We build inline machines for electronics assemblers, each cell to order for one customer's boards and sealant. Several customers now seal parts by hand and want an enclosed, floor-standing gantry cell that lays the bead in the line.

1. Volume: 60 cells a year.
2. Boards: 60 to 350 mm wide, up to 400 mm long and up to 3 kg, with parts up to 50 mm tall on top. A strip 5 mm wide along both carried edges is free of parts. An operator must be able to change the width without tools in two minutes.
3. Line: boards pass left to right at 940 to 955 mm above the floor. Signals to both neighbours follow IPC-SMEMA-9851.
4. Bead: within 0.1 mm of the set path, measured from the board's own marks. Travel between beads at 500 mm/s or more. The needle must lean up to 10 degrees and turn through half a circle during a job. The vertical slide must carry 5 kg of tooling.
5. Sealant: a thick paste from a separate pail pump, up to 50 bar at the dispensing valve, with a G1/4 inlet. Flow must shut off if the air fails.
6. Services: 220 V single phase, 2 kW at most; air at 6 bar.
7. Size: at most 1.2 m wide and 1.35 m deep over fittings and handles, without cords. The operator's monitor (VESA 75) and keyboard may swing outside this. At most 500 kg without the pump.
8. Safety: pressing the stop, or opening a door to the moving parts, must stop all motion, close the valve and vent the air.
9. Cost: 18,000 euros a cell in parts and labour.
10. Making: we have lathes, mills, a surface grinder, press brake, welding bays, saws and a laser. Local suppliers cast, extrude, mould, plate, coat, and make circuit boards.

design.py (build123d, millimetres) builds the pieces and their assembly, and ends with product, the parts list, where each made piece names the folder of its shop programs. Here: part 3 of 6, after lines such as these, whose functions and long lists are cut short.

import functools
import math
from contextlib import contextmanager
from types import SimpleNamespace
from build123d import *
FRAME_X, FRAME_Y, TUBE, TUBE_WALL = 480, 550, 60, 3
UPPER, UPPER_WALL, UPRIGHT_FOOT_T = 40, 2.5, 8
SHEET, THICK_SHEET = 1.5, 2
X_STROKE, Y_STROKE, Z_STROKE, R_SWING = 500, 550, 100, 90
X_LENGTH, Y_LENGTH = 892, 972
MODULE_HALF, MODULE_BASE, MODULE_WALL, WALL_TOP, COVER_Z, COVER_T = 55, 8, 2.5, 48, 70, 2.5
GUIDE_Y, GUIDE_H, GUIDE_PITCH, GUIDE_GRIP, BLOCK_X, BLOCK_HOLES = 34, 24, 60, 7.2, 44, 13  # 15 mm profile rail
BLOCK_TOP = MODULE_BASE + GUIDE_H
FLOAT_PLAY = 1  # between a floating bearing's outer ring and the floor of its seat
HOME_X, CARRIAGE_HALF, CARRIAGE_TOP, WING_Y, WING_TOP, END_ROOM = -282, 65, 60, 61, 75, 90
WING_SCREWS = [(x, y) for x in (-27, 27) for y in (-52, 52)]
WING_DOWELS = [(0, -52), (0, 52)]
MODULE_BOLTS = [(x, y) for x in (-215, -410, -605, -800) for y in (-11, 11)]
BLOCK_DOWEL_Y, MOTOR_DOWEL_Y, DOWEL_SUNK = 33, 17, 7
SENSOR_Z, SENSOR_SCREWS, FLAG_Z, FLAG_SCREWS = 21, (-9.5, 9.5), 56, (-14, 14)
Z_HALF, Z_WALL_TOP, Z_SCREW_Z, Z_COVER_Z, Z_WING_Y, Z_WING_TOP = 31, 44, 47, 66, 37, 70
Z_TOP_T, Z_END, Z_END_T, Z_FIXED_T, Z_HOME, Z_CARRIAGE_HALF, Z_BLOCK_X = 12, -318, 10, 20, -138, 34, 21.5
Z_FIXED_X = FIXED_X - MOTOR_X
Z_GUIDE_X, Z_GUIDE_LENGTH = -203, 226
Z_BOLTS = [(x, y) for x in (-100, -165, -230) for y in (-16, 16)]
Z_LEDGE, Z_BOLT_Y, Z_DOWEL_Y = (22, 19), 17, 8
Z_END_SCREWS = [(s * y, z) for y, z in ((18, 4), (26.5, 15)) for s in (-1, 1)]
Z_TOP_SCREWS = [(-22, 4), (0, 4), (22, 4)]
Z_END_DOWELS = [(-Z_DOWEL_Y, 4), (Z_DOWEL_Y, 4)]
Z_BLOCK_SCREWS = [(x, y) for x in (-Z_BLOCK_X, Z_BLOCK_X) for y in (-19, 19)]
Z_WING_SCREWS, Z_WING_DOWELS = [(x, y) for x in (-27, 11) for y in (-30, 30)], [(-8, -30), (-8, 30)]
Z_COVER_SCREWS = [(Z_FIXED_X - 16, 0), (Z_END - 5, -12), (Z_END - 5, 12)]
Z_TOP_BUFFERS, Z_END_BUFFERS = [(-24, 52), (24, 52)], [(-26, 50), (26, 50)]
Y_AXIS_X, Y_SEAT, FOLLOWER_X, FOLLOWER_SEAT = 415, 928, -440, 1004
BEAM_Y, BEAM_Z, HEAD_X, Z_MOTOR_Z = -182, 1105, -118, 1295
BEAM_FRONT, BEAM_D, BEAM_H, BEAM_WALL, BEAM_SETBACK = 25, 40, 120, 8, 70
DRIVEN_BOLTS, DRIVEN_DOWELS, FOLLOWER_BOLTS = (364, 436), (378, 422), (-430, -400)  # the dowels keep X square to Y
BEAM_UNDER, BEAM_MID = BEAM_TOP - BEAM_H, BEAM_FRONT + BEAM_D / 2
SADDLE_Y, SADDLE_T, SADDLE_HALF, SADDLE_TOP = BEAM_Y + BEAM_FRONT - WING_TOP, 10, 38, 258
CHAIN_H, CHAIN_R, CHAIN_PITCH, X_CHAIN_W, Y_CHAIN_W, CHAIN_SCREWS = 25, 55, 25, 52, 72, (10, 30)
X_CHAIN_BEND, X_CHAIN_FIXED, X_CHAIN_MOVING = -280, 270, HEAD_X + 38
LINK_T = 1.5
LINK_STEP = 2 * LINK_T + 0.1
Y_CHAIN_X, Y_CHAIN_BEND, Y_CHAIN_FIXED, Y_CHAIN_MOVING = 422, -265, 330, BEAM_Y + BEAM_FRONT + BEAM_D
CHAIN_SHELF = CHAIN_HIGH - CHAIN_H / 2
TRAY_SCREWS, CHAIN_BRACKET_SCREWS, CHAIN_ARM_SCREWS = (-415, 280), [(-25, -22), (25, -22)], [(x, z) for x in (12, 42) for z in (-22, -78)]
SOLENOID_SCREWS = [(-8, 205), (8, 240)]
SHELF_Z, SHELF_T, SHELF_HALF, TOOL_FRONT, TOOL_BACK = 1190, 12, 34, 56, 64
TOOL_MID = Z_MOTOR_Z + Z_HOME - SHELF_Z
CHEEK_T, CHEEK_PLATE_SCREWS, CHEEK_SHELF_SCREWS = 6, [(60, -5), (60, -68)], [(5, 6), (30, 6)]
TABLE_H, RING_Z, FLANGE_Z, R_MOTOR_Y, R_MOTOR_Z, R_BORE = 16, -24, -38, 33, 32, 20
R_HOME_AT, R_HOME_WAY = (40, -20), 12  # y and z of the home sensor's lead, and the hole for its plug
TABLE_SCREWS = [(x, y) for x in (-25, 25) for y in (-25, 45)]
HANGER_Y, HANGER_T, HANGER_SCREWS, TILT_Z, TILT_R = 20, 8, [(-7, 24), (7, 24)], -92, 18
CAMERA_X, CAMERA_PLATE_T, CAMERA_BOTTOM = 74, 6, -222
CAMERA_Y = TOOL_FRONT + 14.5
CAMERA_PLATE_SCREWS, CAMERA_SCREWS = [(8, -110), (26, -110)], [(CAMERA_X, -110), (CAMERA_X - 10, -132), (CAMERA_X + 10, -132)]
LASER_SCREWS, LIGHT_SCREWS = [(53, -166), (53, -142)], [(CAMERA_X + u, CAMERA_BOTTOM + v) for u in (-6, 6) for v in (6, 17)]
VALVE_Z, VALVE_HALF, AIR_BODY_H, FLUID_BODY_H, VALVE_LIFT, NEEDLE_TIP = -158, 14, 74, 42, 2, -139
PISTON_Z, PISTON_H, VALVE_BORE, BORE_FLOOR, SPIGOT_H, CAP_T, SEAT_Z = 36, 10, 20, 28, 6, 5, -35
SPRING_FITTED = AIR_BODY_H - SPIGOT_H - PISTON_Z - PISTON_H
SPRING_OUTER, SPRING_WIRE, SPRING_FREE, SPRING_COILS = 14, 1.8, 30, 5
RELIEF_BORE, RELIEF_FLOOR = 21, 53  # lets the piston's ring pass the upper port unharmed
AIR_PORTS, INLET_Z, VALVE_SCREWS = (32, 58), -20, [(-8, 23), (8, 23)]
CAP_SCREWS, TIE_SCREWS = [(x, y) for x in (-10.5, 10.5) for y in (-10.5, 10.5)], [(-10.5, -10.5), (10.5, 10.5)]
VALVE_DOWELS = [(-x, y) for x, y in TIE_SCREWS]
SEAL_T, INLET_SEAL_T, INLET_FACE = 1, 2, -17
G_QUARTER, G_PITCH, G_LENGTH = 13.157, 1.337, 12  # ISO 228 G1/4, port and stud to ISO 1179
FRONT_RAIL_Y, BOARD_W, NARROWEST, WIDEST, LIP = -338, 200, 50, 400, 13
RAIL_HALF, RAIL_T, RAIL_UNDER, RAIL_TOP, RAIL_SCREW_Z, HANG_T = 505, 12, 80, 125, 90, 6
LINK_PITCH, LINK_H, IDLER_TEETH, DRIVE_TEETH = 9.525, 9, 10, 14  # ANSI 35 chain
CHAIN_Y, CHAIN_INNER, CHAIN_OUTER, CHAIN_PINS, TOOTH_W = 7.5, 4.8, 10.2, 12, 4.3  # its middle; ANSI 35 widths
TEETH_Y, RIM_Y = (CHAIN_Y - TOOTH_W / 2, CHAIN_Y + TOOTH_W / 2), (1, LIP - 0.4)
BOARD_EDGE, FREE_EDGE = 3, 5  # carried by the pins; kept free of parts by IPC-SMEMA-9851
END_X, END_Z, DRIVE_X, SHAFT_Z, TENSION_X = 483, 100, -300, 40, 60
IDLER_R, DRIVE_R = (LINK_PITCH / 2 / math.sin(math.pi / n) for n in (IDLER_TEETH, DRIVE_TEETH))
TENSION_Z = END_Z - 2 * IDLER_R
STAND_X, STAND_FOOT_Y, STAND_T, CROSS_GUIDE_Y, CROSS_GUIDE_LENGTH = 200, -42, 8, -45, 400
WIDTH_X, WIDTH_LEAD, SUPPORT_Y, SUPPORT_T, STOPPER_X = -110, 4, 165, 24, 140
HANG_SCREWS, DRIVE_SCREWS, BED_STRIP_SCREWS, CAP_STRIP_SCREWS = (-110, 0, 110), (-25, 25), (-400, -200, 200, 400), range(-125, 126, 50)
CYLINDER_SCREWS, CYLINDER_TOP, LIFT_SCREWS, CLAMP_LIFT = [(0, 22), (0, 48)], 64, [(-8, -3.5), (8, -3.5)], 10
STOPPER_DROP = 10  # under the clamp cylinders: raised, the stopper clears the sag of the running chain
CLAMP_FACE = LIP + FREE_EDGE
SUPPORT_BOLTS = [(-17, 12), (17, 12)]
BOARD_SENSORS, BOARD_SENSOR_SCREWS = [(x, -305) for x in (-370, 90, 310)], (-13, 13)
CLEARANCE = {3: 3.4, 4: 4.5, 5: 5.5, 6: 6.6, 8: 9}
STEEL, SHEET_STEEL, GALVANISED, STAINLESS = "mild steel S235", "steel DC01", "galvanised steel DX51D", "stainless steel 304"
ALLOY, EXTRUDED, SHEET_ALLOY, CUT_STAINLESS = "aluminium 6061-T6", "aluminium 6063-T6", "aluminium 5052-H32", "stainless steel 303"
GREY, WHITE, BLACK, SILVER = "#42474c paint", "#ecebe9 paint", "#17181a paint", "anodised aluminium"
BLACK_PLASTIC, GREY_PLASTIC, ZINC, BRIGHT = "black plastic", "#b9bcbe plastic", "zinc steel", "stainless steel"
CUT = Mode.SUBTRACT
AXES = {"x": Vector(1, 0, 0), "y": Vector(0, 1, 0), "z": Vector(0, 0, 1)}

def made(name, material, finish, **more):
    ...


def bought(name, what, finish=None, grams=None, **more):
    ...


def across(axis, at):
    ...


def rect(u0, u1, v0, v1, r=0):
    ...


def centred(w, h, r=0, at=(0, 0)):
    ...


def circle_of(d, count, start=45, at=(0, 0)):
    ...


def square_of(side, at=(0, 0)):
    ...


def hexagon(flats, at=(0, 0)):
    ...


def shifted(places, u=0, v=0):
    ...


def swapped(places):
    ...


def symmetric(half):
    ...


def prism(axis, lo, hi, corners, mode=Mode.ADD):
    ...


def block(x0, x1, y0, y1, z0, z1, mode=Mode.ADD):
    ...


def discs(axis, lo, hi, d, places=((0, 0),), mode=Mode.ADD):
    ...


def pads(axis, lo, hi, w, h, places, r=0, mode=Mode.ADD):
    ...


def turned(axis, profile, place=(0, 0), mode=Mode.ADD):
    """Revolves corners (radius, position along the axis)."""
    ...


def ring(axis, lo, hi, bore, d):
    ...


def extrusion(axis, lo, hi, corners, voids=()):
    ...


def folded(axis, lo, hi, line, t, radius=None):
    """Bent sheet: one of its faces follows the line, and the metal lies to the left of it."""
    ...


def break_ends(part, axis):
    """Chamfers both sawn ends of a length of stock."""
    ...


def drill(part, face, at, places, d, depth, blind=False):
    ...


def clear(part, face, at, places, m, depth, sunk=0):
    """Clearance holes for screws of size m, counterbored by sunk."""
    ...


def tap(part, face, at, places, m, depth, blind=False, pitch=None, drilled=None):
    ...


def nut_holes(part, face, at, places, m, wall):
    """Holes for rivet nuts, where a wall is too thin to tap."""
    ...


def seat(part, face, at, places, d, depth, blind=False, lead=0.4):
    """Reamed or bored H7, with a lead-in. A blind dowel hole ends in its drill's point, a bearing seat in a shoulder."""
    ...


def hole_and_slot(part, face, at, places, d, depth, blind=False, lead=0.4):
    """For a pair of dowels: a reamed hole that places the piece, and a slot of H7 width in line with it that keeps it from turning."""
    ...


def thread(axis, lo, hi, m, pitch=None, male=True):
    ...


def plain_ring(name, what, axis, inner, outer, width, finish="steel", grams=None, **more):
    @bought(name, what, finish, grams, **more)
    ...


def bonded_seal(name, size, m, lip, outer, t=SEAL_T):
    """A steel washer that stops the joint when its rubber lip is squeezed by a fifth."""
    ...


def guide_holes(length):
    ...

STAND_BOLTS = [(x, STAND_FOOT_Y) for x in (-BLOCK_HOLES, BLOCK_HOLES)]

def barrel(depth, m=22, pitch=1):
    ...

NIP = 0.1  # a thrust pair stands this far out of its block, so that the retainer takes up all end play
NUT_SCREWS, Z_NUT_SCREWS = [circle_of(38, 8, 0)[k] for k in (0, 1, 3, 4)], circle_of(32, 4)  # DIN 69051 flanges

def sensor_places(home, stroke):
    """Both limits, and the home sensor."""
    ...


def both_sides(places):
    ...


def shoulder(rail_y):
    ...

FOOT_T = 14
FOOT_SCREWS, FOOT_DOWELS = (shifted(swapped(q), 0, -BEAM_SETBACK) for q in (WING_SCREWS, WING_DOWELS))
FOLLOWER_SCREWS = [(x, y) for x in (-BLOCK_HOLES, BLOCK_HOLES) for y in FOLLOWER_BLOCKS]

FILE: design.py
@made("Driven foot", ALLOY, SILVER)
def make_driven_foot():
    high = BEAM_UNDER - Y_SEAT - WING_TOP
    with BuildPart() as p:
        prism("z", 0, FOOT_T, rect(-WING_Y, WING_Y, -40 - BEAM_SETBACK, BEAM_FRONT + BEAM_D, 3))
        prism("z", FOOT_T, high, rect(-WING_Y, X_LENGTH / 2 - Y_AXIS_X, BEAM_FRONT, BEAM_FRONT + BEAM_D, 3))
        clear(p, "+z", FOOT_T, FOOT_SCREWS, 6, FOOT_T, sunk=6)
        hole_and_slot(p, "-z", 0, FOOT_DOWELS, 5, FOOT_T)
        tap(p, "+z", high, [(x - Y_AXIS_X, BEAM_MID) for x in DRIVEN_BOLTS], 8, 19, blind=True)
        seat(p, "+z", high, [(x - Y_AXIS_X, BEAM_MID) for x in DRIVEN_DOWELS], 8, 16, blind=True)
    return p.part


@made("Follower foot", ALLOY, SILVER)
def make_follower_foot():
    high = BEAM_UNDER - FOLLOWER_SEAT - GUIDE_H
    with BuildPart() as p:
        prism("z", 0, high, rect(-22, 55, -CARRIAGE_HALF, CARRIAGE_HALF, 3))
        clear(p, "+z", high, FOLLOWER_SCREWS, 4, high, sunk=5)
        tap(p, "+z", high, [(x - FOLLOWER_X, BEAM_MID) for x in FOLLOWER_BOLTS], 6, high)
    return p.part


X_CHAIN_BOLTS = [(X_CHAIN_FIXED - u, 0) for u in CHAIN_SCREWS]
Y_CHAIN_BOLTS = [(0, BEAM_D / 2 - u) for u in CHAIN_SCREWS]


@made("Back beam", EXTRUDED, SILVER)
def make_back_beam():
    d = BEAM_D / 2
    with BuildPart() as p:
        extrusion("x", -X_LENGTH / 2, X_LENGTH / 2, [(-d, 0), (d, 0), (d, BEAM_H, 1), (-d, BEAM_H)], [rect(BEAM_WALL - d, d - 5, BEAM_WALL, BEAM_H - BEAM_WALL, 3)])
        tap(p, "-y", -d, shifted(MODULE_BOLTS, X_LENGTH / 2, BEAM_Z - BEAM_UNDER), 6, BEAM_WALL)
        clear(p, "-z", 0, [(x, 0) for x in FOLLOWER_BOLTS], 6, BEAM_WALL)
        clear(p, "-z", 0, [(x, 0) for x in DRIVEN_BOLTS], 8, BEAM_WALL)
        hole_and_slot(p, "-z", 0, [(x, 0) for x in DRIVEN_DOWELS], 8, BEAM_WALL)
        drill(p, "+z", BEAM_H, [(x, 0) for x in FOLLOWER_BOLTS + DRIVEN_BOLTS], 14, BEAM_WALL)  # ways for the bolts and their driver
        tap(p, "+z", BEAM_H, [(x, 0) for x in TRAY_SCREWS], 3, BEAM_WALL)
        tap(p, "+z", BEAM_H, X_CHAIN_BOLTS + shifted(Y_CHAIN_BOLTS, Y_CHAIN_X), 4, BEAM_WALL)
    return p.part


# ================================================================ cable chains
def chain_links(width, runs, barred, bend=False):
    """Side plates along straight runs (from, to, z) and round the bend about the origin; cross bars on the bend and on the barred stretch."""
    r, h, side = CHAIN_R, CHAIN_H / 2, width / 2
    curve = [Rot(0, 0, 180 * k / 7) * Pos(0, r) for k in range(8) if bend]
    joints, bar_joints = (curve + [Location((x, z), 0) for lo, hi, z in part for x in range(0, int(hi) - 10, CHAIN_PITCH) if x > lo] for part in (runs, [barred]))
    with BuildSketch(Plane.XZ.offset(side - LINK_T), Plane.XZ.offset(-side)) as links:
        if bend:
            Circle(r + h)
            Circle(r - h, mode=CUT)
            Rectangle(2 * r, 4 * r, align=(Align.MIN, Align.CENTER), mode=CUT)
        for lo, hi, z in runs:
            with Locations(((lo + hi) / 2, z)):
                Rectangle(hi - lo, CHAIN_H)
        with Locations(*joints):
            Circle(3, mode=CUT)
        with Locations(*[j * Pos(CHAIN_PITCH / 2 - 2, s * h) for j in joints for s in (-1, 1)]):
            Rectangle(2, 15, mode=CUT)
    with BuildSketch(Plane.XZ.offset(LINK_T - side)) as bars:
        with Locations(*[j * Pos(0, s * (h - 2.8)) for j in bar_joints for s in (-1, 1)]):
            Rectangle(14, 2)
    add([*extrude(links.sketch, LINK_T, mode=Mode.PRIVATE).solids(), *extrude(bars.sketch, width - 2 * LINK_T, mode=Mode.PRIVATE).solids()])


def link_pins(width, lo, hi, z):
    """They reach from an outer run's side plates into those of the run inside it."""
    for y in (-width / 2, width / 2 - 2 * LINK_T):
        discs("y", y, y + 2 * LINK_T, 6, [(x, z) for x in range(CHAIN_PITCH, int(hi) - 10, CHAIN_PITCH) if x > lo])


def cable_chain(axis, width, fixed, moving, level, stroke, ahead):
    """The run at the fixed end, the loop, a middle run and the run at the moving end, which lies at this level and can still go this far ahead.

    The runs lap one another over the whole stroke."""
    what, grey, narrow = f"cable drag chain 18 x {width - 7}, R{CHAIN_R}, with end brackets", "#55585f plastic", width - LINK_STEP
    start, leg, run = ahead / 2, stroke / 2 + 5, math.ceil((moving + ahead / 2) / 3) + 2

    def end_run(lo, hi, z):
        with BuildPart() as p:
            chain_links(narrow, [(lo, hi, z)], (lo, hi - 36, z))
            block(hi - 38, hi, -narrow / 2, narrow / 2, z - CHAIN_H / 2, z - CHAIN_H / 2 + 2)
            clear(p, "+z", z - CHAIN_H / 2 + 2, [(hi - u, 0) for u in CHAIN_SCREWS], 4, 2)
        return p.part

    @bought(f"{axis} chain fixed end", what, grey, material="PA6")
    def make_fixed_end():
        return end_run(start, fixed, -level)

    @bought(f"{axis} chain loop", what, grey, material="PA6")
    def make_loop():
        with BuildPart() as p:
            chain_links(width, [(0, leg, -level), (0, run, level)], (0, start, -level), bend=True)
            link_pins(width, start, leg, -level)
        return p.part

    @bought(f"{axis} chain middle", what, grey, material="PA6")
    def make_middle():
        lo = (moving - run) / 2
        with BuildPart() as p:
            chain_links(width + LINK_STEP, [(lo, lo + run, level)], (lo, moving / 2 + 15, level))
            link_pins(width + LINK_STEP, lo, run, level)
        return p.part

    @bought(f"{axis} chain moving end", what, grey, material="PA6")
    def make_moving_end():
        return end_run(moving - run, moving, level)

    return make_fixed_end, make_loop, make_middle, make_moving_end


X_CHAIN = cable_chain("X", X_CHAIN_W, X_CHAIN_FIXED - X_CHAIN_BEND, X_CHAIN_MOVING - X_CHAIN_BEND, CHAIN_R, X_STROKE, X_LENGTH / 2 + HOME_X - HEAD_X)
Y_CHAIN = cable_chain("Y", Y_CHAIN_W, Y_CHAIN_FIXED - Y_CHAIN_BEND, Y_CHAIN_MOVING - Y_CHAIN_BEND, -CHAIN_R, Y_STROKE, Y_LENGTH / 2 + HOME_X + BEAM_SETBACK - BEAM_Y)


def trough(axis, lo, hi, width):
    side = (width + LINK_STEP) / 2 + 2 * THICK_SHEET
    folded(axis, lo, hi, [(-side, 12), (-side, 0), (side, 0), (side, 12)], THICK_SHEET)


@made("X chain tray", SHEET_ALLOY, SILVER)
def make_x_chain_tray():
    with BuildPart() as p:
        trough("x", TRAY_SCREWS[0] - 10, TRAY_SCREWS[1] + 8, X_CHAIN_W)
        clear(p, "+z", THICK_SHEET, [(x, 0) for x in TRAY_SCREWS], 3, THICK_SHEET)
        clear(p, "+z", THICK_SHEET, X_CHAIN_BOLTS, 4, THICK_SHEET)
    return p.part


@made("Y chain tray", SHEET_STEEL, GREY)
def make_y_chain_tray():
    with BuildPart() as p:
        trough("y", -130, BEAM_D / 2, Y_CHAIN_W)
        clear(p, "+z", THICK_SHEET, Y_CHAIN_BOLTS, 4, THICK_SHEET)
    return p.part


@made("Y chain arm", SHEET_STEEL, WHITE)
def make_y_chain_arm():
    t, end, web, deep, flange, root = THICK_SHEET, Y_CHAIN_FIXED - FRAME_Y + UPPER, 57, -90, -22, -20
    tip = end - 200
    with BuildPart() as p:
        folded("y", tip, root, [(web, deep), (web, 0), (-48, 0), (-48, flange)], t)
        folded("z", deep, -10, [(web, root), (web, 0), (2, 0)], t)  # the web runs on to the upright
        prism("x", web - t, web, [(tip, flange), (tip, deep), (root, deep)], CUT)
        clear(p, "+y", 0, CHAIN_ARM_SCREWS, 5, t)
        nut_holes(p, "+z", 0, [(0, end - u) for u in CHAIN_SCREWS], 4, t)
    return p.part


CHAIN_REACH = WING_TOP + BEAM_D / 2


@made("X chain bracket", SHEET_STEEL, GREY)
def make_x_chain_bracket():
    with BuildPart() as p:
        folded("x", -SADDLE_HALF, SADDLE_HALF, [(CHAIN_REACH + X_CHAIN_W / 2, 0), (0, 0), (0, -34)], THICK_SHEET)
        clear(p, "-y", 0, CHAIN_BRACKET_SCREWS, 4, THICK_SHEET)
        nut_holes(p, "+z", 0, [(X_CHAIN_MOVING - HEAD_X - u, CHAIN_REACH) for u in CHAIN_SCREWS], 4, THICK_SHEET)
    return p.part


# ================================================================ Z unit
@made("Saddle", ALLOY, SILVER)
def make_saddle():
    with BuildPart() as p:
        prism("y", -SADDLE_T, 0, rect(-SADDLE_HALF, SADDLE_HALF, -WING_Y, SADDLE_TOP, 4))
        clear(p, "-y", -SADDLE_T, WING_SCREWS, 6, SADDLE_T, sunk=6.2)
        hole_and_slot(p, "+y", 0, WING_DOWELS, 5, SADDLE_T)
        tap(p, "-y", -SADDLE_T, shifted(swapped(Z_BOLTS), 0, Z_MOTOR_Z - BEAM_Z) + shifted(CHAIN_BRACKET_SCREWS, 0, CHAIN_SHELF - BEAM_Z), 4, SADDLE_T)
        tap(p, "-y", -SADDLE_T, SOLENOID_SCREWS, 3, SADDLE_T)
    return p.part


Z_THRUST_BOLTS, Z_THRUST_DOWELS = (both_sides([(-Z_FIXED_T / 2, y)]) for y in (Z_BOLT_Y, Z_DOWEL_Y))
Z_SHOULDER_END = Z_GUIDE_X + Z_GUIDE_LENGTH / 2


@made("Z module body", EXTRUDED, SILVER)
def make_z_module_body():
    inner, (ledge, high) = Z_HALF - MODULE_WALL, Z_LEDGE
    half = [(Z_HALF, 0), (Z_HALF, Z_WALL_TOP, 1), (inner, Z_WALL_TOP, 1), (inner, high), (ledge, high, 1), (ledge, MODULE_BASE)]
    with BuildPart() as p:
        extrusion("x", Z_END, -Z_TOP_T, half + shoulder(0) + symmetric(half)[len(half) :])
        block(Z_SHOULDER_END, 0, 0, ledge - 1, MODULE_BASE, high, CUT)
        tap(p, "+z", MODULE_BASE, [(Z_GUIDE_X + x, 0) for x in guide_holes(Z_GUIDE_LENGTH)], 4, MODULE_BASE)
        tap(p, "+z", MODULE_BASE, shifted(Z_THRUST_BOLTS, Z_FIXED_X), 5, MODULE_BASE)
        seat(p, "+z", MODULE_BASE, shifted(Z_THRUST_DOWELS, Z_FIXED_X), 4, MODULE_BASE)
        clear(p, "+z", MODULE_BASE, Z_BOLTS, 4, MODULE_BASE)
        tap(p, "+y", Z_HALF, [(x + u, SENSOR_Z) for x in sensor_places(Z_HOME, Z_STROKE) for u in SENSOR_SCREWS], 3, MODULE_WALL)
        for face, at, screws in (("+x", -Z_TOP_T, Z_TOP_SCREWS), ("-x", Z_END, Z_END_SCREWS)):
            tap(p, face, at, screws, 4, 11, blind=True)
            seat(p, face, at, Z_END_DOWELS, 4, DOWEL_SUNK, blind=True)
    return p.part


@made("Z carriage", ALLOY, SILVER)
def make_z_carriage():
    h, top = Z_CARRIAGE_HALF, Z_COVER_Z - 2
    with BuildPart() as p:
        prism("x", -h, h, symmetric([(27, BLOCK_TOP), (27, Z_WALL_TOP + 2), (Z_WING_Y, Z_WALL_TOP + 2), (Z_WING_Y, Z_WING_TOP), (25, Z_WING_TOP), (25, top)]))
        clear(p, "+z", top, Z_BLOCK_SCREWS, 5, top - BLOCK_TOP, sunk=8)
        tap(p, "+z", Z_WING_TOP, Z_WING_SCREWS, 4, 9, blind=True)
        seat(p, "+z", Z_WING_TOP, Z_WING_DOWELS, 4, 6, blind=True)
        drill(p, "-x", -h, [(0, Z_SCREW_Z)], 14, 2 * h)
        seat(p, "-x", -h, [(0, Z_SCREW_Z)], 24, 26, blind=True)
        tap(p, "-x", -h, shifted(Z_NUT_SCREWS, 0, Z_SCREW_Z), 4, 9, blind=True)
        tap(p, "+y", Z_WING_Y, [(x, FLAG_Z) for x in FLAG_SCREWS], 3, 6, blind=True)
    return p.part


@made("Z thrust block", ALLOY, SILVER)
def make_z_thrust_block():
    foot = Z_LEDGE[0] - 0.5
    with BuildPart() as p:
        prism("x", -Z_FIXED_T, -NIP, symmetric([(foot, MODULE_BASE), (foot, 26, 7), (28, 34), (28, Z_COVER_Z)]))
        clear(p, "+z", Z_COVER_Z, Z_THRUST_BOLTS, 5, Z_COVER_Z - MODULE_BASE, sunk=5.2)
        hole_and_slot(p, "-z", MODULE_BASE, Z_THRUST_DOWELS, 4, 6, blind=True)
        drill(p, "+x", -NIP, [(0, Z_SCREW_Z)], 17, Z_FIXED_T - NIP)
        seat(p, "+x", -NIP, [(0, Z_SCREW_Z)], 22, 14 - NIP, blind=True)
        tap(p, "+x", -NIP, square_of(22, (0, Z_SCREW_Z)), 4, 7.2, blind=True)
        tap(p, "-x", -Z_FIXED_T, Z_TOP_BUFFERS, 4, 5.5, blind=True)
        tap(p, "+z", Z_COVER_Z, shifted(Z_COVER_SCREWS[:1], -Z_FIXED_X), 3, 5.5, blind=True)
    return p.part


@made("Z motor plate", ALLOY, SILVER)
def make_z_motor_plate():  # 60 mm servo face
    with BuildPart() as p:
        prism("x", -Z_TOP_T, 0, rect(-Z_HALF, Z_HALF, 0, Z_SCREW_Z + Z_HALF, 2))
        seat(p, "+x", 0, [(0, Z_SCREW_Z)], 50, Z_TOP_T)
        tap(p, "+x", 0, circle_of(70, 4, at=(0, Z_SCREW_Z)), 5, Z_TOP_T)
        clear(p, "+x", 0, Z_TOP_SCREWS, 4, Z_TOP_T)
        hole_and_slot(p, "-x", -Z_TOP_T, Z_END_DOWELS, 4, Z_TOP_T)
    return p.part


@made("Z end plate", ALLOY, SILVER)
def make_z_end_plate():
    with BuildPart() as p:
        prism("x", -Z_END_T, 0, rect(-Z_HALF, Z_HALF, 0, Z_COVER_Z, 2))
        drill(p, "+x", 0, [(0, Z_SCREW_Z)], 14, Z_END_T)
        seat(p, "+x", 0, [(0, Z_SCREW_Z)], 19, 6 + FLOAT_PLAY, blind=True)
        clear(p, "+x", 0, Z_END_SCREWS, 4, Z_END_T)
        hole_and_slot(p, "+x", 0, Z_END_DOWELS, 4, Z_END_T)
        tap(p, "+x", 0, Z_END_BUFFERS, 4, Z_END_T)
        tap(p, "+z", Z_COVER_Z, shifted(Z_COVER_SCREWS[1:], -Z_END), 3, 5.5, blind=True)
    return p.part


@made("Z cover", SHEET_ALLOY, SILVER)
def make_z_cover():
    with BuildPart() as p:
        prism("z", 0, SHEET, rect(Z_END - Z_END_T, -Z_TOP_T - 0.5, -24, 24, 2))
        clear(p, "+z", SHEET, Z_COVER_SCREWS, 3, SHEET)
    return p.part


@bought("Dispense solenoid", "5/2 solenoid valve 24 V 2.5 W with push-in fittings", GREY_PLASTIC, 110)
def make_dispense_solenoid():
    with BuildPart() as p:
        block(-16, 16, 0, 18, 195, 255)
        block(16, 50, 0, 20, 200, 250)  # coil and plug
        discs("x", -30, -16, 11, [(9, 230), (9, 245)])
        discs("y", 18, 28, 11, [(0, 222)])
        clear(p, "+y", 18, SOLENOID_SCREWS, 3, 18)
    return p.part


# ================================================================ rotary head
TOOL_SCREWS, TOOL_DOWELS = (shifted(swapped(q), 0, TOOL_MID) for q in (Z_WING_SCREWS, Z_WING_DOWELS))
RING_SCREWS, PINION_SCREW = circle_of(40, 4), (R_MOTOR_Y, 19)

@made("Tool plate", ALLOY, SILVER)
def make_tool_plate():
    t = TOOL_BACK - TOOL_FRONT
    with BuildPart() as p:
        prism("y", TOOL_FRONT, TOOL_BACK, rect(-SHELF_HALF, SHELF_HALF, -122, SHELF_T, 1))
        clear(p, "+y", TOOL_BACK, TOOL_SCREWS, 4, t)
        hole_and_slot(p, "+y", TOOL_BACK, TOOL_DOWELS, 4, t)
        tap(p, "+y", TOOL_BACK, CAMERA_PLATE_SCREWS, 4, t)
        tap(p, "+x", SHELF_HALF, CHEEK_PLATE_SCREWS, 4, 7, blind=True)
        tap(p, "-x", -SHELF_HALF, CHEEK_PLATE_SCREWS, 4, 7, blind=True)
    return p.part


@made("Head cheek", ALLOY, SILVER)
def make_head_cheek():
    with BuildPart() as p:
        prism("x", 0, CHEEK_T, [(-6, SHELF_T, 2), (-6, -8, 2), (50, -74, 2), (TOOL_BACK, -74, 1), (TOOL_BACK, SHELF_T, 1)])
        clear(p, "+x", CHEEK_T, CHEEK_PLATE_SCREWS + CHEEK_SHELF_SCREWS, 4, CHEEK_T)
        drill(p, "+x", CHEEK_T, [R_HOME_AT], R_HOME_WAY, CHEEK_T)
    return p.part


@bought("Cheek grommet", "split cable grommet 3 x 12 for a 6 mm wall", "black rubber", material="rubber EPDM")
def make_cheek_grommet():
    r, t = R_HOME_WAY / 2, CHEEK_T
    with BuildPart() as p:
        turned("x", [(1.6, -1.2), (r + 0.7, -1.2), (r + 0.7, 0), (r, 0), (r, t), (r + 1, t), (r + 1, t + 1.2), (1.6, t + 1.2)])
    return p.part


@made("Head shelf", ALLOY, SILVER)
def make_head_shelf():
    with BuildPart() as p:
        prism("z", 0, SHELF_T, symmetric([(SHELF_HALF, -32, 4), (SHELF_HALF, TOOL_FRONT), (20.5, TOOL_FRONT), (20.5, R_MOTOR_Y - 20.5, 4.5)]))
        drill(p, "+z", SHELF_T, [(0, 0)], R_BORE, SHELF_T)
        clear(p, "+z", SHELF_T, TABLE_SCREWS, 4, SHELF_T)
        tap(p, "+x", SHELF_HALF, CHEEK_SHELF_SCREWS, 4, 7, blind=True)
        tap(p, "-x", -SHELF_HALF, CHEEK_SHELF_SCREWS, 4, 7, blind=True)
    return p.part


TABLE = "hollow rotary table gearbox 60 mm, ratio 5, with crossed roller bearing and 24 V home sensor"


@bought("Table housing", TABLE, BLACK, 260)
def make_table_housing():
    with BuildPart() as p:
        prism("z", -TABLE_H, 0, rect(-30, 30, -30, R_MOTOR_Y + 21, 3))
        prism("z", 0, R_MOTOR_Z, centred(40, 40, 4, (0, R_MOTOR_Y)))
        turned("z", [(0, -TABLE_H), (24.05, -TABLE_H), (24.05, -12.05), (27.6, -12.05), (27.6, -3.95), (R_BORE / 2, -3.95), (R_BORE / 2, 0), (0, 0)], mode=CUT)
        turned("z", [(0, -12.05), (5.7, -12.05), (5.7, 1.95), (9.5, 1.95), (9.5, R_MOTOR_Z - 3), (15, R_MOTOR_Z - 3), (15, R_MOTOR_Z), (0, R_MOTOR_Z)], (0, R_MOTOR_Y), CUT)
        discs("x", 0, 20, 6, [PINION_SCREW], CUT)
        prism("x", -7, 7, centred(14, 8, at=R_HOME_AT))  # home sensor
        discs("y", -31.5, -30, 4.5, [(x, -TABLE_H + 5) for x in (-24, 24)])  # cover screws
        tap(p, "+z", 0, TABLE_SCREWS, 4, 10)
        tap(p, "+z", R_MOTOR_Z, circle_of(46, 2, at=(0, R_MOTOR_Y)), 4, 10)
    return p.part


@bought("Table ring", TABLE, "aluminium", 190)
def make_table_ring():
    with BuildPart() as p:
        turned("z", [(14, RING_Z), (30, RING_Z), (30, -TABLE_H - 0.5), (24, -TABLE_H - 0.5), (24, -12), (27.4, -12), (27.4, -4), (R_BORE / 2, -4), (R_BORE / 2, RING_Z + 3), (14, RING_Z + 3)])
        block(-3, 3, 29, 32, RING_Z + 1, -TABLE_H - 1)  # home dog
        tap(p, "-z", RING_Z, RING_SCREWS, 4, 8)
    return p.part


@bought("Table pinion", TABLE, "steel", 40)
def make_table_pinion():
    with BuildPart() as p:
        turned("z", [(0, -12), (5.4, -12), (5.4, 2), (9, 2), (9, 26), (4, 26), (4, 6), (0, 6)])
        tap(p, "+x", 9, shifted([PINION_SCREW], -R_MOTOR_Y), 4, 6)
    return p.part


@made("Swivel flange", ALLOY, SILVER)
def make_swivel_flange():
    high = RING_Z - FLANGE_Z
    with BuildPart() as p:
        turned("z", [(R_BORE / 2, 0), (30.5, 0), (31, 0.5), (31, high - 0.5), (30.5, high), (13.98, high), (13.98, high + 1.5), (13.5, high + 2), (R_BORE / 2, high + 2)])
        clear(p, "+z", high, RING_SCREWS, 4, high)
        clear(p, "+z", high, HANGER_SCREWS, 4, high, sunk=6)
    return p.part


TILT, TILT_SCREWS = 12, [(-TILT_R, 0), (TILT_R, 0)]


@made("Valve hanger", ALLOY, SILVER)
def make_valve_hanger():
    top = FLANGE_Z - TILT_Z
    with BuildPart() as p:
        discs("y", HANGER_Y, HANGER_Y + HANGER_T, 50)
        block(-25, 25, HANGER_Y, HANGER_Y + HANGER_T, 0, top)
        tap(p, "-y", HANGER_Y, TILT_SCREWS, 4, HANGER_T)
        seat(p, "-y", HANGER_Y, [(0, 0)], 4, HANGER_T)
        tap(p, "+z", top, HANGER_SCREWS, 4, 9, blind=True)
    return p.part


@made("Tilt plate", ALLOY, SILVER)
def make_tilt_plate():
    t = HANGER_Y - VALVE_HALF
    with BuildPart() as p:
        discs("y", VALVE_HALF, HANGER_Y, 48)
        block(-24, 24, VALVE_HALF, HANGER_Y, -52, 0)
        with BuildSketch(across("y", HANGER_Y)):
            for start in (-TILT, 180 - TILT):
                with BuildLine(mode=Mode.PRIVATE):
                    arc = CenterArc((0, 0), TILT_R, start, 2 * TILT)
                SlotArc(arc, CLEARANCE[4])
        extrude(amount=t, mode=CUT)
        seat(p, "+y", HANGER_Y, [(0, 0)], 4, t)
        clear(p, "+y", HANGER_Y, shifted(VALVE_SCREWS, 0, VALVE_Z - TILT_Z), 3, t)
    return p.part


@made("Camera plate", ALLOY, SILVER)
def make_camera_plate():
    left, right, t = CAMERA_X - 18, CAMERA_X + 18, CAMERA_PLATE_T
    with BuildPart() as p:
        prism("y", TOOL_FRONT - t, TOOL_FRONT, [(0, -100, 2), (0, -120, 2), (left, -120, 5), (left, CAMERA_BOTTOM, 1), (right, CAMERA_BOTTOM, 1), (right, -100, 2)])
        clear(p, "+y", TOOL_FRONT, CAMERA_PLATE_SCREWS, 4, t)
        clear(p, "+y", TOOL_FRONT, CAMERA_SCREWS + LIGHT_SCREWS, 3, t)
        tap(p, "-x", left, LASER_SCREWS, 3, 6, blind=True)
    return p.part


@bought("Camera", "GigE camera 29 x 29 with 16 mm C-mount lens", BLACK, 150)
def make_camera():
    with BuildPart() as p:
        prism("z", -145, -103, centred(29, 29, 2))
        turned("z", [(0, -188), (11, -188), (11, -191), (14, -191), (14, -152), (12.7, -152), (12.7, -145), (0, -145)])
        prism("z", -103, -82, centred(20, 14, 2))  # plug
        tap(p, "-y", -14.5, shifted(CAMERA_SCREWS, -CAMERA_X), 3, 5)
    return p.part


@bought("Ring light", "red LED ring light 60 mm with mounting lug, 24 V 4 W", "#c8321f plastic", 70)
def make_ring_light():
    lug = TOOL_FRONT - CAMERA_Y
    with BuildPart() as p:
        turned("z", [(14, 0), (30, 0), (30, -18), (17, -18), (14, -10)])
        block(-11, 11, lug, lug + 4, 0, 22)
        tap(p, "-y", lug, shifted(LIGHT_SCREWS, -CAMERA_X, -CAMERA_BOTTOM), 3, 4)
    return p.part


@bought("Height sensor", "laser distance sensor 24 V, 50 to 350 mm, RS-485", BLACK_PLASTIC, 60)
def make_height_sensor():
    with BuildPart() as p:
        prism("x", -20, 0, rect(41, 66, -174, -130, 2))
        clear(p, "-x", -20, LASER_SCREWS, 3, 20)
    return p.part


# ================================================================ needle valve: z = 0 between its two bodies
@made("Valve air body", ALLOY, "#1c8fc4 anodised aluminium")
def make_valve_air_body():
    with BuildPart() as p:
        block(-VALVE_HALF, VALVE_HALF, -VALVE_HALF, VALVE_HALF, 0, AIR_BODY_H)
        prism("y", -VALVE_HALF, VALVE_HALF, rect(-7, 7, 5, 18, 3.5), CUT)  # weep window
        seat(p, "+z", AIR_BODY_H, [(0, 0)], RELIEF_BORE, AIR_BODY_H - RELIEF_FLOOR, blind=True, lead=1.6)
        seat(p, "+z", AIR_BODY_H, [(0, 0)], RELIEF_BORE + 3.6, 1.2, blind=True, lead=0)
        seat(p, "+z", RELIEF_FLOOR, [(0, 0)], VALVE_BORE, RELIEF_FLOOR - BORE_FLOOR, blind=True)
        seat(p, "+z", BORE_FLOOR, [(0, 0)], 10, 4, blind=True, lead=0)
        drill(p, "-z", 0, [(0, 0)], 4.2, BORE_FLOOR)
        tap(p, "+z", AIR_BODY_H, CAP_SCREWS, 3, 6, blind=True)
        tap(p, "-z", 0, TIE_SCREWS, 3, 9, blind=True)
        seat(p, "-z", 0, VALVE_DOWELS, 3, 6, blind=True)
        tap(p, "-y", -VALVE_HALF, [(0, z) for z in AIR_PORTS], 5, 5)
        tap(p, "+y", VALVE_HALF, VALVE_SCREWS, 3, 7, blind=True)
    return p.part


@made("Valve cap", ALLOY, "#1c8fc4 anodised aluminium")
def make_valve_cap():
    with BuildPart() as p:
        block(-VALVE_HALF, VALVE_HALF, -VALVE_HALF, VALVE_HALF, 0, CAP_T)
        discs("z", -SPIGOT_H, 0, RELIEF_BORE - 0.1)
        clear(p, "+z", CAP_T, CAP_SCREWS, 3, CAP_T)
        tap(p, "+z", CAP_T, [(0, 0)], 5, CAP_T + SPIGOT_H)
    return p.part


@made("Valve fluid body", CUT_STAINLESS, BRIGHT)
def make_valve_fluid_body():
    with BuildPart() as p:
        block(-VALVE_HALF, VALVE_HALF, INLET_FACE, VALVE_HALF, -FLUID_BODY_H, 0)
        tap(p, "-z", -FLUID_BODY_H, [(0, 0)], 10, 9, blind=True, pitch=1, drilled=30)
        drill(p, "+z", 0, [(0, 0)], 4.2, 12)
        seat(p, "+z", 0, [(0, 0)], 10, 4, blind=True)
        clear(p, "+z", 0, TIE_SCREWS, 3, FLUID_BODY_H)
        hole_and_slot(p, "+z", 0, VALVE_DOWELS[::-1], 3, 5, blind=True)
        tap(p, "-y", INLET_FACE, [(0, INLET_Z)], G_QUARTER, G_LENGTH, blind=True, pitch=G_PITCH)
    return p.part


PISTON_GROOVE = (8.3, 3.7, 6.3)


@made("Valve piston", "brass C360", "brass")
def make_valve_piston():
    r, (root, lo, hi) = VALVE_BORE / 2 - 0.05, PISTON_GROOVE
    with BuildPart() as p:
        turned("z", [(0, 0), (r - 0.5, 0), (r, 0.5), (r, lo), (root, lo), (root, hi), (r, hi), (r, PISTON_H), (0, PISTON_H)])
        tap(p, "-z", 0, [(0, 0)], 3, 5.5, blind=True)
    return p.part


@bought("Stroke screw", "knurled adjusting screw M5 x 45, threaded to the head", BRIGHT, 11)
def make_stroke_screw():
    with BuildPart() as p:
        turned("z", [(0, 0), (1.9, 0), (2.5, 0.6), (2.5, 45), (6, 45), (6, 50, 1), (0, 50)])
        thread("z", 45, 0, 5)
    return p.part


@bought("Valve stem", "ground valve needle 4 mm, hardened stainless with carbide tip and M3 end", "steel", 7)
def make_valve_stem():
    with BuildPart() as p:
        turned("z", [(0, SEAT_Z - 1), (2, SEAT_Z + 1), (2, PISTON_Z), (1.5, PISTON_Z), (1.5, PISTON_Z + 5), (0, PISTON_Z + 5)])
        thread("z", PISTON_Z, PISTON_Z + 5, 3)
    return p.part


make_stem_seal = plain_ring("Stem seal", "spring-loaded PTFE lip seal 4 x 10 x 4", "z", 4, 10.1, 4, "white plastic", 1, material="PTFE")
NOZZLE_SEAL, STROKE_SEAL = bonded_seal("Nozzle seal", "M10", 10, 12.4, 15), bonded_seal("Stroke seal", "M5", 5, 7, 10)
INLET_SEAL = bonded_seal("Inlet seal", "G1/4", 13.7, 16, 20.6, INLET_SEAL_T)


@made("Valve spring", "spring steel", "steel")
def make_valve_spring():
    with BuildPart() as p:
        ring("z", 0, SPRING_FITTED, SPRING_OUTER - 2 * SPRING_WIRE, SPRING_OUTER)
    return p.part


NOZZLE_Z, NOZZLE_RELIEF, NOZZLE_FLATS = -FLUID_BODY_H - SEAL_T, (4.2, 0, 2), (-7, -2)
LUER_TIP, LUER_TAPER, LUER_L, LUER_SEAT, LUER_ROOT = 4, 0.06, 8, 5, -19  # ISO 80369-7
LUER_END, HUB_FLANGE = LUER_ROOT - LUER_L, LUER_SEAT - 2


def luer_r(from_tip):
    return (LUER_TIP + LUER_TAPER * from_tip) / 2


@made("Valve nozzle", CUT_STAINLESS, BRIGHT)
def make_valve_nozzle():  # ISO 80369-7 Luer cone
    top, (root, lo, hi) = SEAT_Z - NOZZLE_Z, NOZZLE_RELIEF
    with BuildPart() as p:
        turned("z", [(1, LUER_END), (1.7, LUER_END), (luer_r(0.3), LUER_END + 0.3), (luer_r(LUER_L), LUER_ROOT), (5, LUER_ROOT),
                     (5, -7), (8, -7), (8, lo), (root, lo), (root, hi), (5, hi), (5, top - 0.7), (4.3, top), (1, top)])
        pads("z", *NOZZLE_FLATS, 4, 16, [(-9, 0), (9, 0)], mode=CUT)  # spanner flats
        thread("z", hi, top, 10, 1)
        thread("z", LUER_ROOT, -11, 10, 1)
    return p.part


@bought("Needle", "dispensing needle 16 G x 57 with Luer hub", BRIGHT, 2, material=STAINLESS)
def make_needle():
    tip = NEEDLE_TIP - NOZZLE_Z - LUER_END
    with BuildPart() as p:
        turned("z", [(0.6, tip), (0.85, tip), (0.85, tip + 57), (2, tip + 57), (3, -2), (3, HUB_FLANGE), (3.9, HUB_FLANGE), (3.9, LUER_SEAT),
                     (luer_r(LUER_SEAT) - 0.01, LUER_SEAT), (luer_r(-2.5) - 0.01, -2.5), (0.6, -6)])
    return p.part


@bought("Needle nut", "knurled needle retaining nut M10x1", BRIGHT, material=STAINLESS)
def make_needle_nut():  # holds the hub against the 63 N of the sealant's pressure
    with BuildPart() as p:
        turned("z", [(3.1, -2), (5.5, -2), (6.5, -1), (6.5, 11), (5, 11), (5, 0), (3.1, 0)])
        thread("z", 11, 0, 10, 1, male=False)
    return p.part


@bought("Air elbow", "push-in elbow M5, 6 mm tube", "white plastic", 4)
def make_air_elbow():
    with BuildPart() as p:
        turned("y", [(0, -14), (4.5, -14, 1), (4.5, 0), (2.5, 0), (2.5, 3.5), (0, 3.5)])
        discs("z", 0, 14, 10, [(0, -8.5)])
        discs("y", -9, 3.5, 2, mode=CUT)
        discs("z", -1, 14, 2.5, [(0, -8.5)], CUT)
        thread("y", 0, 3.5, 5)
    return p.part


@bought("Fluid elbow", "stainless swivel elbow G1/4 for 1/4 inch hose, 315 bar", BRIGHT, 45)
def make_fluid_elbow():
    with BuildPart() as p:
        prism("y", -7, 0, hexagon(19))
        turned("y", [(0, -31), (7.5, -31, 3), (7.5, -7), (0, -7)])
        discs("z", 0, 42, 13, [(0, -22)])
        prism("z", 12, 22, hexagon(15, (0, -22)))
        barrel(G_LENGTH, G_QUARTER, G_PITCH)
        discs("y", -23, G_LENGTH, 5, mode=CUT)
        discs("z", -3, 42, 5.5, [(0, -22)], CUT)
    return p.part


# ================================================================ conveyor
@made("Conveyor rail", EXTRUDED, SILVER)
def make_conveyor_rail():
    section = [(-RAIL_T, RAIL_UNDER, 1), (0, RAIL_UNDER, 1), (0, RAIL_TOP - 4), (LIP - 1.5, RAIL_TOP - 4, 1), (LIP - 1.5, RAIL_TOP, 1), (-RAIL_T, RAIL_TOP, 1)]
    hung = [s * (STAND_X + u) for s in (-1, 1) for u in (-BLOCK_HOLES, BLOCK_HOLES)] + [s * DRIVE_X + u for s in (-1, 1) for u in DRIVE_SCREWS] + list(HANG_SCREWS)
    with BuildPart() as p:
        extrusion("x", -RAIL_HALF, RAIL_HALF, section)
        break_ends(p, Axis.X)
        tap(p, "-y", -RAIL_T, [(x, RAIL_SCREW_Z) for x in hung] + [(-END_X, END_Z), (END_X, END_Z)], 5, RAIL_T)
        tap(p, "-y", -RAIL_T, [(x, END_Z + 3) for x in BED_STRIP_SCREWS], 4, RAIL_T)
        tap(p, "+z", RAIL_TOP, [(x, -RAIL_T / 2) for x in CAP_STRIP_SCREWS], 4, 7, blind=True)
    return p.part


@made("Chain bed", "acetal (POM)", "#c9c9c4 plastic")
def make_chain_bed():  # its rib runs between the link plates
    top, (near, far) = END_Z + IDLER_R - LINK_H / 2, TEETH_Y
    with BuildPart() as p:
        extrusion("x", 22 - END_X, END_X - 22, [(0, top - 15), (LIP, top - 15), (LIP, top), (far, top), (far, top + 1.5), (near, top + 1.5), (near, top), (0, top)])
        clear(p, "+y", LIP, [(x, END_Z + 3) for x in BED_STRIP_SCREWS], 4, LIP)
    return p.part


@made("Clamp cap", STAINLESS, BRIGHT)
def make_clamp_cap():
    with BuildPart() as p:
        prism("z", 0, THICK_SHEET, rect(-135, 135, -RAIL_T, CLAMP_FACE, 2))
        clear(p, "+z", THICK_SHEET, [(x, -RAIL_T / 2) for x in CAP_STRIP_SCREWS], 4, THICK_SHEET)
    return p.part


def stand(foot):
    """A length of angle under the rail's outer face, its foot at this height."""
    back = -RAIL_T - STAND_T
    with BuildPart() as p:
        extrusion("x", -25, 25, [(-RAIL_T, foot), (-RAIL_T, 100), (back, 100), (back, foot + STAND_T, 3), (-RAIL_T - 50, foot + STAND_T), (-RAIL_T - 50, foot)])
        clear(p, "-y", back, [(x, RAIL_SCREW_Z) for x in (-BLOCK_HOLES, BLOCK_HOLES)], 5, STAND_T)
        clear(p, "+z", foot + STAND_T, STAND_BOLTS, 4, STAND_T)
    return p.part


@made("Fixed stand", ALLOY, BLACK)
def make_fixed_stand():
    return stand(0)


@made("Sliding stand", ALLOY, BLACK)
def make_sliding_stand():
    return stand(GUIDE_H)


HANG_BACK, STEPPER_SCREWS = -RAIL_T - HANG_T, square_of(47.14, (0, SHAFT_Z))  # NEMA 23


KEEPER_SCREWS = [(-17.5, SHAFT_Z), (17.5, SHAFT_Z)]


def drive_plate(part):
    prism("y", HANG_BACK, -RAIL_T, symmetric([(34, 8, 4), (TENSION_X + 14, 52, 4), (TENSION_X + 14, 100, 4)]))
    pads("y", HANG_BACK, -RAIL_T, 6, 14, [(s * TENSION_X, TENSION_Z) for s in (-1, 1)], 3, CUT)  # tensioning slots
    clear(part, "-y", HANG_BACK, [(x, RAIL_SCREW_Z) for x in DRIVE_SCREWS], 5, HANG_T)


@made("Stepper plate", ALLOY, SILVER)
def make_stepper_plate():
    with BuildPart() as p:
        drive_plate(p)
        seat(p, "-y", HANG_BACK, [(0, SHAFT_Z)], 38.2, HANG_T)
        tap(p, "-y", HANG_BACK, STEPPER_SCREWS, 4, HANG_T)
    return p.part


@made("Sleeve plate", ALLOY, SILVER)
def make_sleeve_plate():
    with BuildPart() as p:
        drive_plate(p)
        drill(p, "-y", HANG_BACK, [(0, SHAFT_Z)], 23, HANG_T)
        seat(p, "-y", HANG_BACK, [(0, SHAFT_Z)], 25.98, 5, blind=True)
        tap(p, "-y", HANG_BACK, KEEPER_SCREWS, 4, HANG_T)
    return p.part


make_keeper_washer = plain_ring("Keeper washer", "large washer ISO 7093 4.3 x 12 x 1", "z", 4.3, 12, 1, ZINC, material="steel")  # laps the bearing's outer ring


FLANGE_SCREWS = [(-13, 0), (13, 0)]


@made("Cylinder plate", ALLOY, BLACK)
def make_cylinder_plate():
    left, right, lug = WIDTH_X - 26, STOPPER_X + 24, STOPPER_X - 12
    with BuildPart() as p:
        prism("y", HANG_BACK, -RAIL_T, [(left, 12, 4), (lug, 12, 3), (lug, 6, 2), (right, 6, 4), (right, 100, 4), (left, 100, 4)])
        discs("y", HANG_BACK, -RAIL_T, 16.3, [(WIDTH_X, SHAFT_Z)], CUT)
        clear(p, "-y", HANG_BACK, [(x, RAIL_SCREW_Z) for x in HANG_SCREWS], 5, HANG_T)
        tap(p, "-y", HANG_BACK, CYLINDER_SCREWS + shifted(CYLINDER_SCREWS, STOPPER_X, -STOPPER_DROP) + shifted(FLANGE_SCREWS, WIDTH_X, SHAFT_Z), 4, HANG_T)
    return p.part


def sprocket_teeth(count, r):
    """Cuts roller seats with flared flanks into a sprocket's rim."""
    with BuildSketch(across("y", TEETH_Y[0])) as gaps:
        with PolarLocations(r, count):
            Circle(2.6)
            Polygon((-1.1, -2.35), (5, -5.2), (5, 5.2), (-1.1, 2.35), align=None)
    extrude(gaps.sketch, TEETH_Y[1] - TEETH_Y[0], dir=AXES["y"], mode=CUT)


def rim(r):
    """A sprocket's section from its back shoulder over the teeth to its front shoulder."""
    land = math.floor(r - LINK_H / 2 - 1)  # clear of the link plates, as ANSI B29.1 asks
    return [(land, RIM_Y[0]), (land, TEETH_Y[0]), (r + 2.5, TEETH_Y[0]), (r + 2.5, TEETH_Y[1]), (land, TEETH_Y[1]), (land, RIM_Y[1])]


IDLER = "idler sprocket ANSI 35, 10 teeth, with ball bearing"


@bought("Idler sprocket", IDLER, "steel", 30)
def make_idler_sprocket():
    with BuildPart() as p:
        turned("y", [(4.55, RIM_Y[0]), *rim(IDLER_R), (4.55, RIM_Y[1]), (4.55, 9.05), (6.05, 9.05), (6.05, 5.95), (4.55, 5.95)])
        sprocket_teeth(IDLER_TEETH, IDLER_R)
    return p.part


@bought("Idler inner ring", IDLER, "steel", 5)
def make_idler_inner_ring():
    with BuildPart() as p:
        turned("y", [(2.55, 0), (4.5, 0), (4.5, 6), (6, 6), (6, 9), (4.5, 9), (4.5, LIP), (2.55, LIP)])
    return p.part


make_idler_spacer = plain_ring("Idler spacer", "steel spacer 5.3 x 10 x 12", "y", 5.3, 10, RAIL_T, ZINC, 5)
HUB_SCREWS, SQUARE, CLIP_GROOVE = (-4, 16), 10, (8.2, HANG_BACK - 1.3, HANG_BACK)  # groove for a snap ring SW 17
SLEEVE_BORE, SLEEVE_ENDS = SQUARE + 0.2, (-22, RIM_Y[1])


@made("Drive sprocket", "steel C45", "blackened steel")
def make_drive_sprocket():
    with BuildPart() as p:
        turned("y", [(4, -10), (11, -10), (11, RIM_Y[0]), *rim(DRIVE_R), (11, RIM_Y[1]), (11, 22), (4, 22)])
        sprocket_teeth(DRIVE_TEETH, DRIVE_R)
        tap(p, "+z", 11, [(0, y) for y in HUB_SCREWS], 4, 8)
    return p.part


@made("Sleeve sprocket", "steel C45", "blackened steel")
def make_sleeve_sprocket():
    (root, lo, hi), (back, front) = CLIP_GROOVE, SLEEVE_ENDS
    with BuildPart() as p:
        turned("y", [(5, back), (8, back), (8.5, back + 0.5), (8.5, lo), (root, lo), (root, hi), (8.5, hi), (8.5, hi + 5), (9.7, hi + 5), (9.7, RIM_Y[0]), *rim(DRIVE_R), (5, front)])
        sprocket_teeth(DRIVE_TEETH, DRIVE_R)
        prism("y", back, front, centred(SLEEVE_BORE, SLEEVE_BORE), CUT)
    return p.part


@bought("Circlip", "circlip without lugs, snap ring SW 17 x 1.2", "blackened steel", material="spring steel", flexible=True)
def make_circlip():
    with BuildPart() as p:
        ring("y", -1.2, 0, 2 * CLIP_GROOVE[0], 19.9)
        block(-1.5, 1.5, -1.2, 0, 0, 10, CUT)
    return p.part


SHAFT_END = SUPPORT_Y - FRONT_RAIL_Y
SHAFT_ENDS, SHAFT_SHOULDERS, SHAFT_FLAT = (8, SHAFT_END + 14), (22, SHAFT_END - 1), (3.5, 8, 20)


@made("Square shaft", "steel C45", "blackened steel")
def make_square_shaft():
    (lo, hi), (flat, *span) = SHAFT_ENDS, SHAFT_FLAT
    with BuildPart() as p:
        prism("y", *SHAFT_SHOULDERS, centred(SQUARE, SQUARE))
        turned("y", [(0, lo), (3.5, lo), (3.99, lo + 0.5), (3.99, hi - 0.5), (3.5, hi), (0, hi)])
        block(-4, 4, *span, flat, 4, CUT)  # flat for the set screw
    return p.part


def chain_loop(grow):
    """Corners of the line that lies this far outside the chain's pitch line."""
    reach, drop = TENSION_X, TENSION_Z - SHAFT_Z
    slope = math.atan2(drop, reach) + math.asin((IDLER_R + DRIVE_R) / math.hypot(reach, drop))
    end, idler, drive = IDLER_R + grow, IDLER_R - grow, DRIVE_R + grow
    knee = reach - idler * math.tan(slope / 2)
    return [(-END_X, END_Z + end), (-END_X, END_Z - end), (DRIVE_X - knee, END_Z - end, idler), (DRIVE_X, SHAFT_Z - drive / math.cos(slope), drive),
            (DRIVE_X + knee, END_Z - end, idler), (END_X, END_Z - end), (END_X, END_Z + end)]


def conveyor_chain(hand):
    """Two bands of link plates."""
    heads = CHAIN_Y - CHAIN_PINS / 2
    with BuildPart() as p:
        for lo, hi in (sorted(hand * (CHAIN_Y + s * w / 2) for w in (CHAIN_INNER, CHAIN_OUTER)) for s in (-1, 1)):
            for grow, mode in ((LINK_H / 2, Mode.ADD), (-LINK_H / 2, CUT)):
                prism("y", lo, hi, chain_loop(grow), mode)
                discs("y", lo, hi, 2 * (IDLER_R + grow), [(-END_X, END_Z), (END_X, END_Z)], mode)
        with BuildSketch(across("y", hand * heads)):
            with Locations(*[(k * LINK_PITCH, END_Z + IDLER_R) for k in range(-48, 49)]):
                RegularPolygon(1.9, 6)
        extrude(amount=LIP + BOARD_EDGE - heads, dir=(0, hand, 0))
    return p.part


@bought("Front chain", "endless roller chain ANSI 35 with extended pins", "steel", 750)
def make_front_chain():
    return conveyor_chain(1)


@bought("Rear chain", "endless roller chain ANSI 35 with extended pins", "steel", 750)
def make_rear_chain():
    return conveyor_chain(-1)


STEPPER = "stepper motor NEMA 23, 24 V 2.8 A, 1.2 N m"


@bought("Stepper stator", STEPPER, BLACK, 560)
def make_stepper_stator():
    with BuildPart() as p:
        prism("y", -6, 0, centred(57, 57, 4))
        prism("y", -56, -6, symmetric([(17, -28.5), (19, -19), (28.5, -17), (28.5, 17), (19, 19), (17, 28.5)]))
        discs("y", 0, 1.6, 38.1)
        turned("y", [(0, -46.1), (14.3, -46.1), (14.3, -9.9), (4.05, -9.9), (4.05, 1.6), (0, 1.6)], mode=CUT)
        clear(p, "+y", 0, shifted(STEPPER_SCREWS, 0, -SHAFT_Z), 4, 6)
    return p.part


@bought("Stepper rotor", STEPPER, "steel", 160)
def make_stepper_rotor():
    with BuildPart() as p:
        turned("y", [(0, -46), (14, -46), (14, -10), (3.99, -10), (3.99, 21), (0, 21)])
        block(-4, 4, 6, 21, 3.5, 4, CUT)
    return p.part


@made("Shaft support", ALLOY, SILVER)
def make_shaft_support():
    with BuildPart() as p:
        prism("y", 0, SUPPORT_T, rect(-25, 25, 0, SHAFT_Z + 12, 2))
        drill(p, "-y", 0, [(0, SHAFT_Z)], 8.5, SUPPORT_T)
        seat(p, "-y", 0, [(0, SHAFT_Z)], 12, 12, blind=True)
        clear(p, "+z", SHAFT_Z + 12, SUPPORT_BOLTS, 5, SHAFT_Z + 12)
        tap(p, "+z", SHAFT_Z + 12, [(0, 18)], 5, 9)
    return p.part


make_support_bush = plain_ring("Support bush", "sintered bronze bush 8 x 12 x 12", "y", 8.04, 12, 12, "bronze", 5)
WIDTH_SET = "lead screw Tr10 x 4 P2 with flange nut and machined ends"


@bought("Width screw", WIDTH_SET, "steel", 290)
def make_width_screw():
    with BuildPart() as p:
        turned("y", [(0, HANG_BACK - 5), (3.99, HANG_BACK - 5), (3.99, HANG_BACK + 15.1), (5, HANG_BACK + 15.1), (5, SHAFT_END - 0.1), (3.99, SHAFT_END - 0.1), (3.99, SHAFT_END + 44), (0, SHAFT_END + 44)])
        block(-4, 4, SHAFT_END + 27, SHAFT_END + 44, 3.5, 4, CUT)
    return p.part


def flanged_bush(hole):
    with BuildPart() as p:
        pads("y", -4, 0, 36, 20, [(0, 0)], 10)
        discs("y", 0, 15, 16)
        discs("y", -4, 15, hole, mode=CUT)
        clear(p, "-y", -4, FLANGE_SCREWS, 4, 4)
    return p.part


@bought("Width nut", WIDTH_SET, "bronze", 30)
def make_width_nut():
    return flanged_bush(10.1)


@bought("Width bush", "bronze flange bush 8 mm", "bronze", 34)
def make_width_bush():
    return flanged_bush(8.06)


@bought("Handwheel", "handwheel 63 mm with crank handle, bore 8", BLACK_PLASTIC, 75)
def make_handwheel():
    with BuildPart() as p:
        turned("y", [(4, 0), (11, 0), (11, 16), (31.5, 16, 3), (31.5, 30, 5), (0, 30), (0, 20), (4, 20)])
        discs("y", 16, 30, 12, circle_of(69, 8), CUT)
        turned("y", [(0, 30), (4, 30), (4, 34), (6.5, 50), (6.5, 70, 4), (0, 70)], (0, 21))
        tap(p, "+z", 11, [(0, 8)], 4, 8)
    return p.part


@bought("Width lock", "knurled thumb screw M5 x 16 with brass tip", BLACK_PLASTIC, 9)
def make_width_lock():
    with BuildPart() as p:
        turned("z", [(0, 0), (1.9, 0), (2.5, 0.6), (2.5, 16), (10, 16), (10, 24, 1), (0, 24)])
        thread("z", 16, 0, 5)
    return p.part


CYLINDER = "twin-rod air cylinder, bore 10, stroke 10, with reed switch"


@bought("Lift cylinder", CYLINDER, "aluminium", 90)
def make_lift_cylinder():
    with BuildPart() as p:
        block(-21, 21, -RAIL_T, 5, 12, CYLINDER_TOP - 8)
        for x in (-12, 12):
            turned("z", [(0, 24), (5.05, 24), (5.05, 30 + CLAMP_LIFT), (3.05, 30 + CLAMP_LIFT), (3.05, CYLINDER_TOP), (0, CYLINDER_TOP)], (x, -3.5), CUT)
        clear(p, "+y", 5, CYLINDER_SCREWS, 4, 17, sunk=6.5)
    return p.part


@bought("Lift rods", CYLINDER, "steel", 30)
def make_lift_rods():
    with BuildPart() as p:
        block(-20, 20, -11, 4, CYLINDER_TOP - 8, CYLINDER_TOP)
        for x in (-12, 12):
            turned("z", [(0, 25), (5, 25), (5, 30), (3, 30), (3, CYLINDER_TOP - 8), (0, CYLINDER_TOP - 8)], (x, -3.5))
        tap(p, "+z", CYLINDER_TOP, LIFT_SCREWS, 3, 6)
    return p.part


def lifter(part, half, face, top, slots=()):
    folded("x", -half, half, [(-10, CYLINDER_TOP), (face, CYLINDER_TOP), (face, top)], SHEET)
    if slots:
        pads("y", face - SHEET, face, 3, 14, slots, 1.5, CUT)
    clear(part, "-z", CYLINDER_TOP, LIFT_SCREWS, 3, SHEET)


@made("Clamp plate", STAINLESS, BRIGHT)
def make_clamp_plate():  # rests 2.5 under the board's free edge, and presses boards from 0.8 thick against the cap
    with BuildPart() as p:
        lifter(p, 120, CLAMP_FACE, RAIL_TOP - CLAMP_LIFT - 0.4, [(26 * k, 88) for k in range(-3, 4)])
    return p.part


@made("Stop finger", STAINLESS, BRIGHT)
def make_stop_finger():  # meets the board on its free edge
    with BuildPart() as p:
        lifter(p, 14, CLAMP_FACE, RAIL_TOP + STOPPER_DROP - CLAMP_LIFT - 1)
    return p.part


@bought("Board sensor", "diffuse photoelectric sensor 24 V, 150 mm", BLACK_PLASTIC, 20)
def make_board_sensor():
    with BuildPart() as p:
        prism("z", 0, 3, centred(36, 14, 3))
        prism("z", 3, 32, centred(14, 12, 2))
        clear(p, "+z", 3, [(x, 0) for x in BOARD_SENSOR_SCREWS], 4, 3)
    return p.part
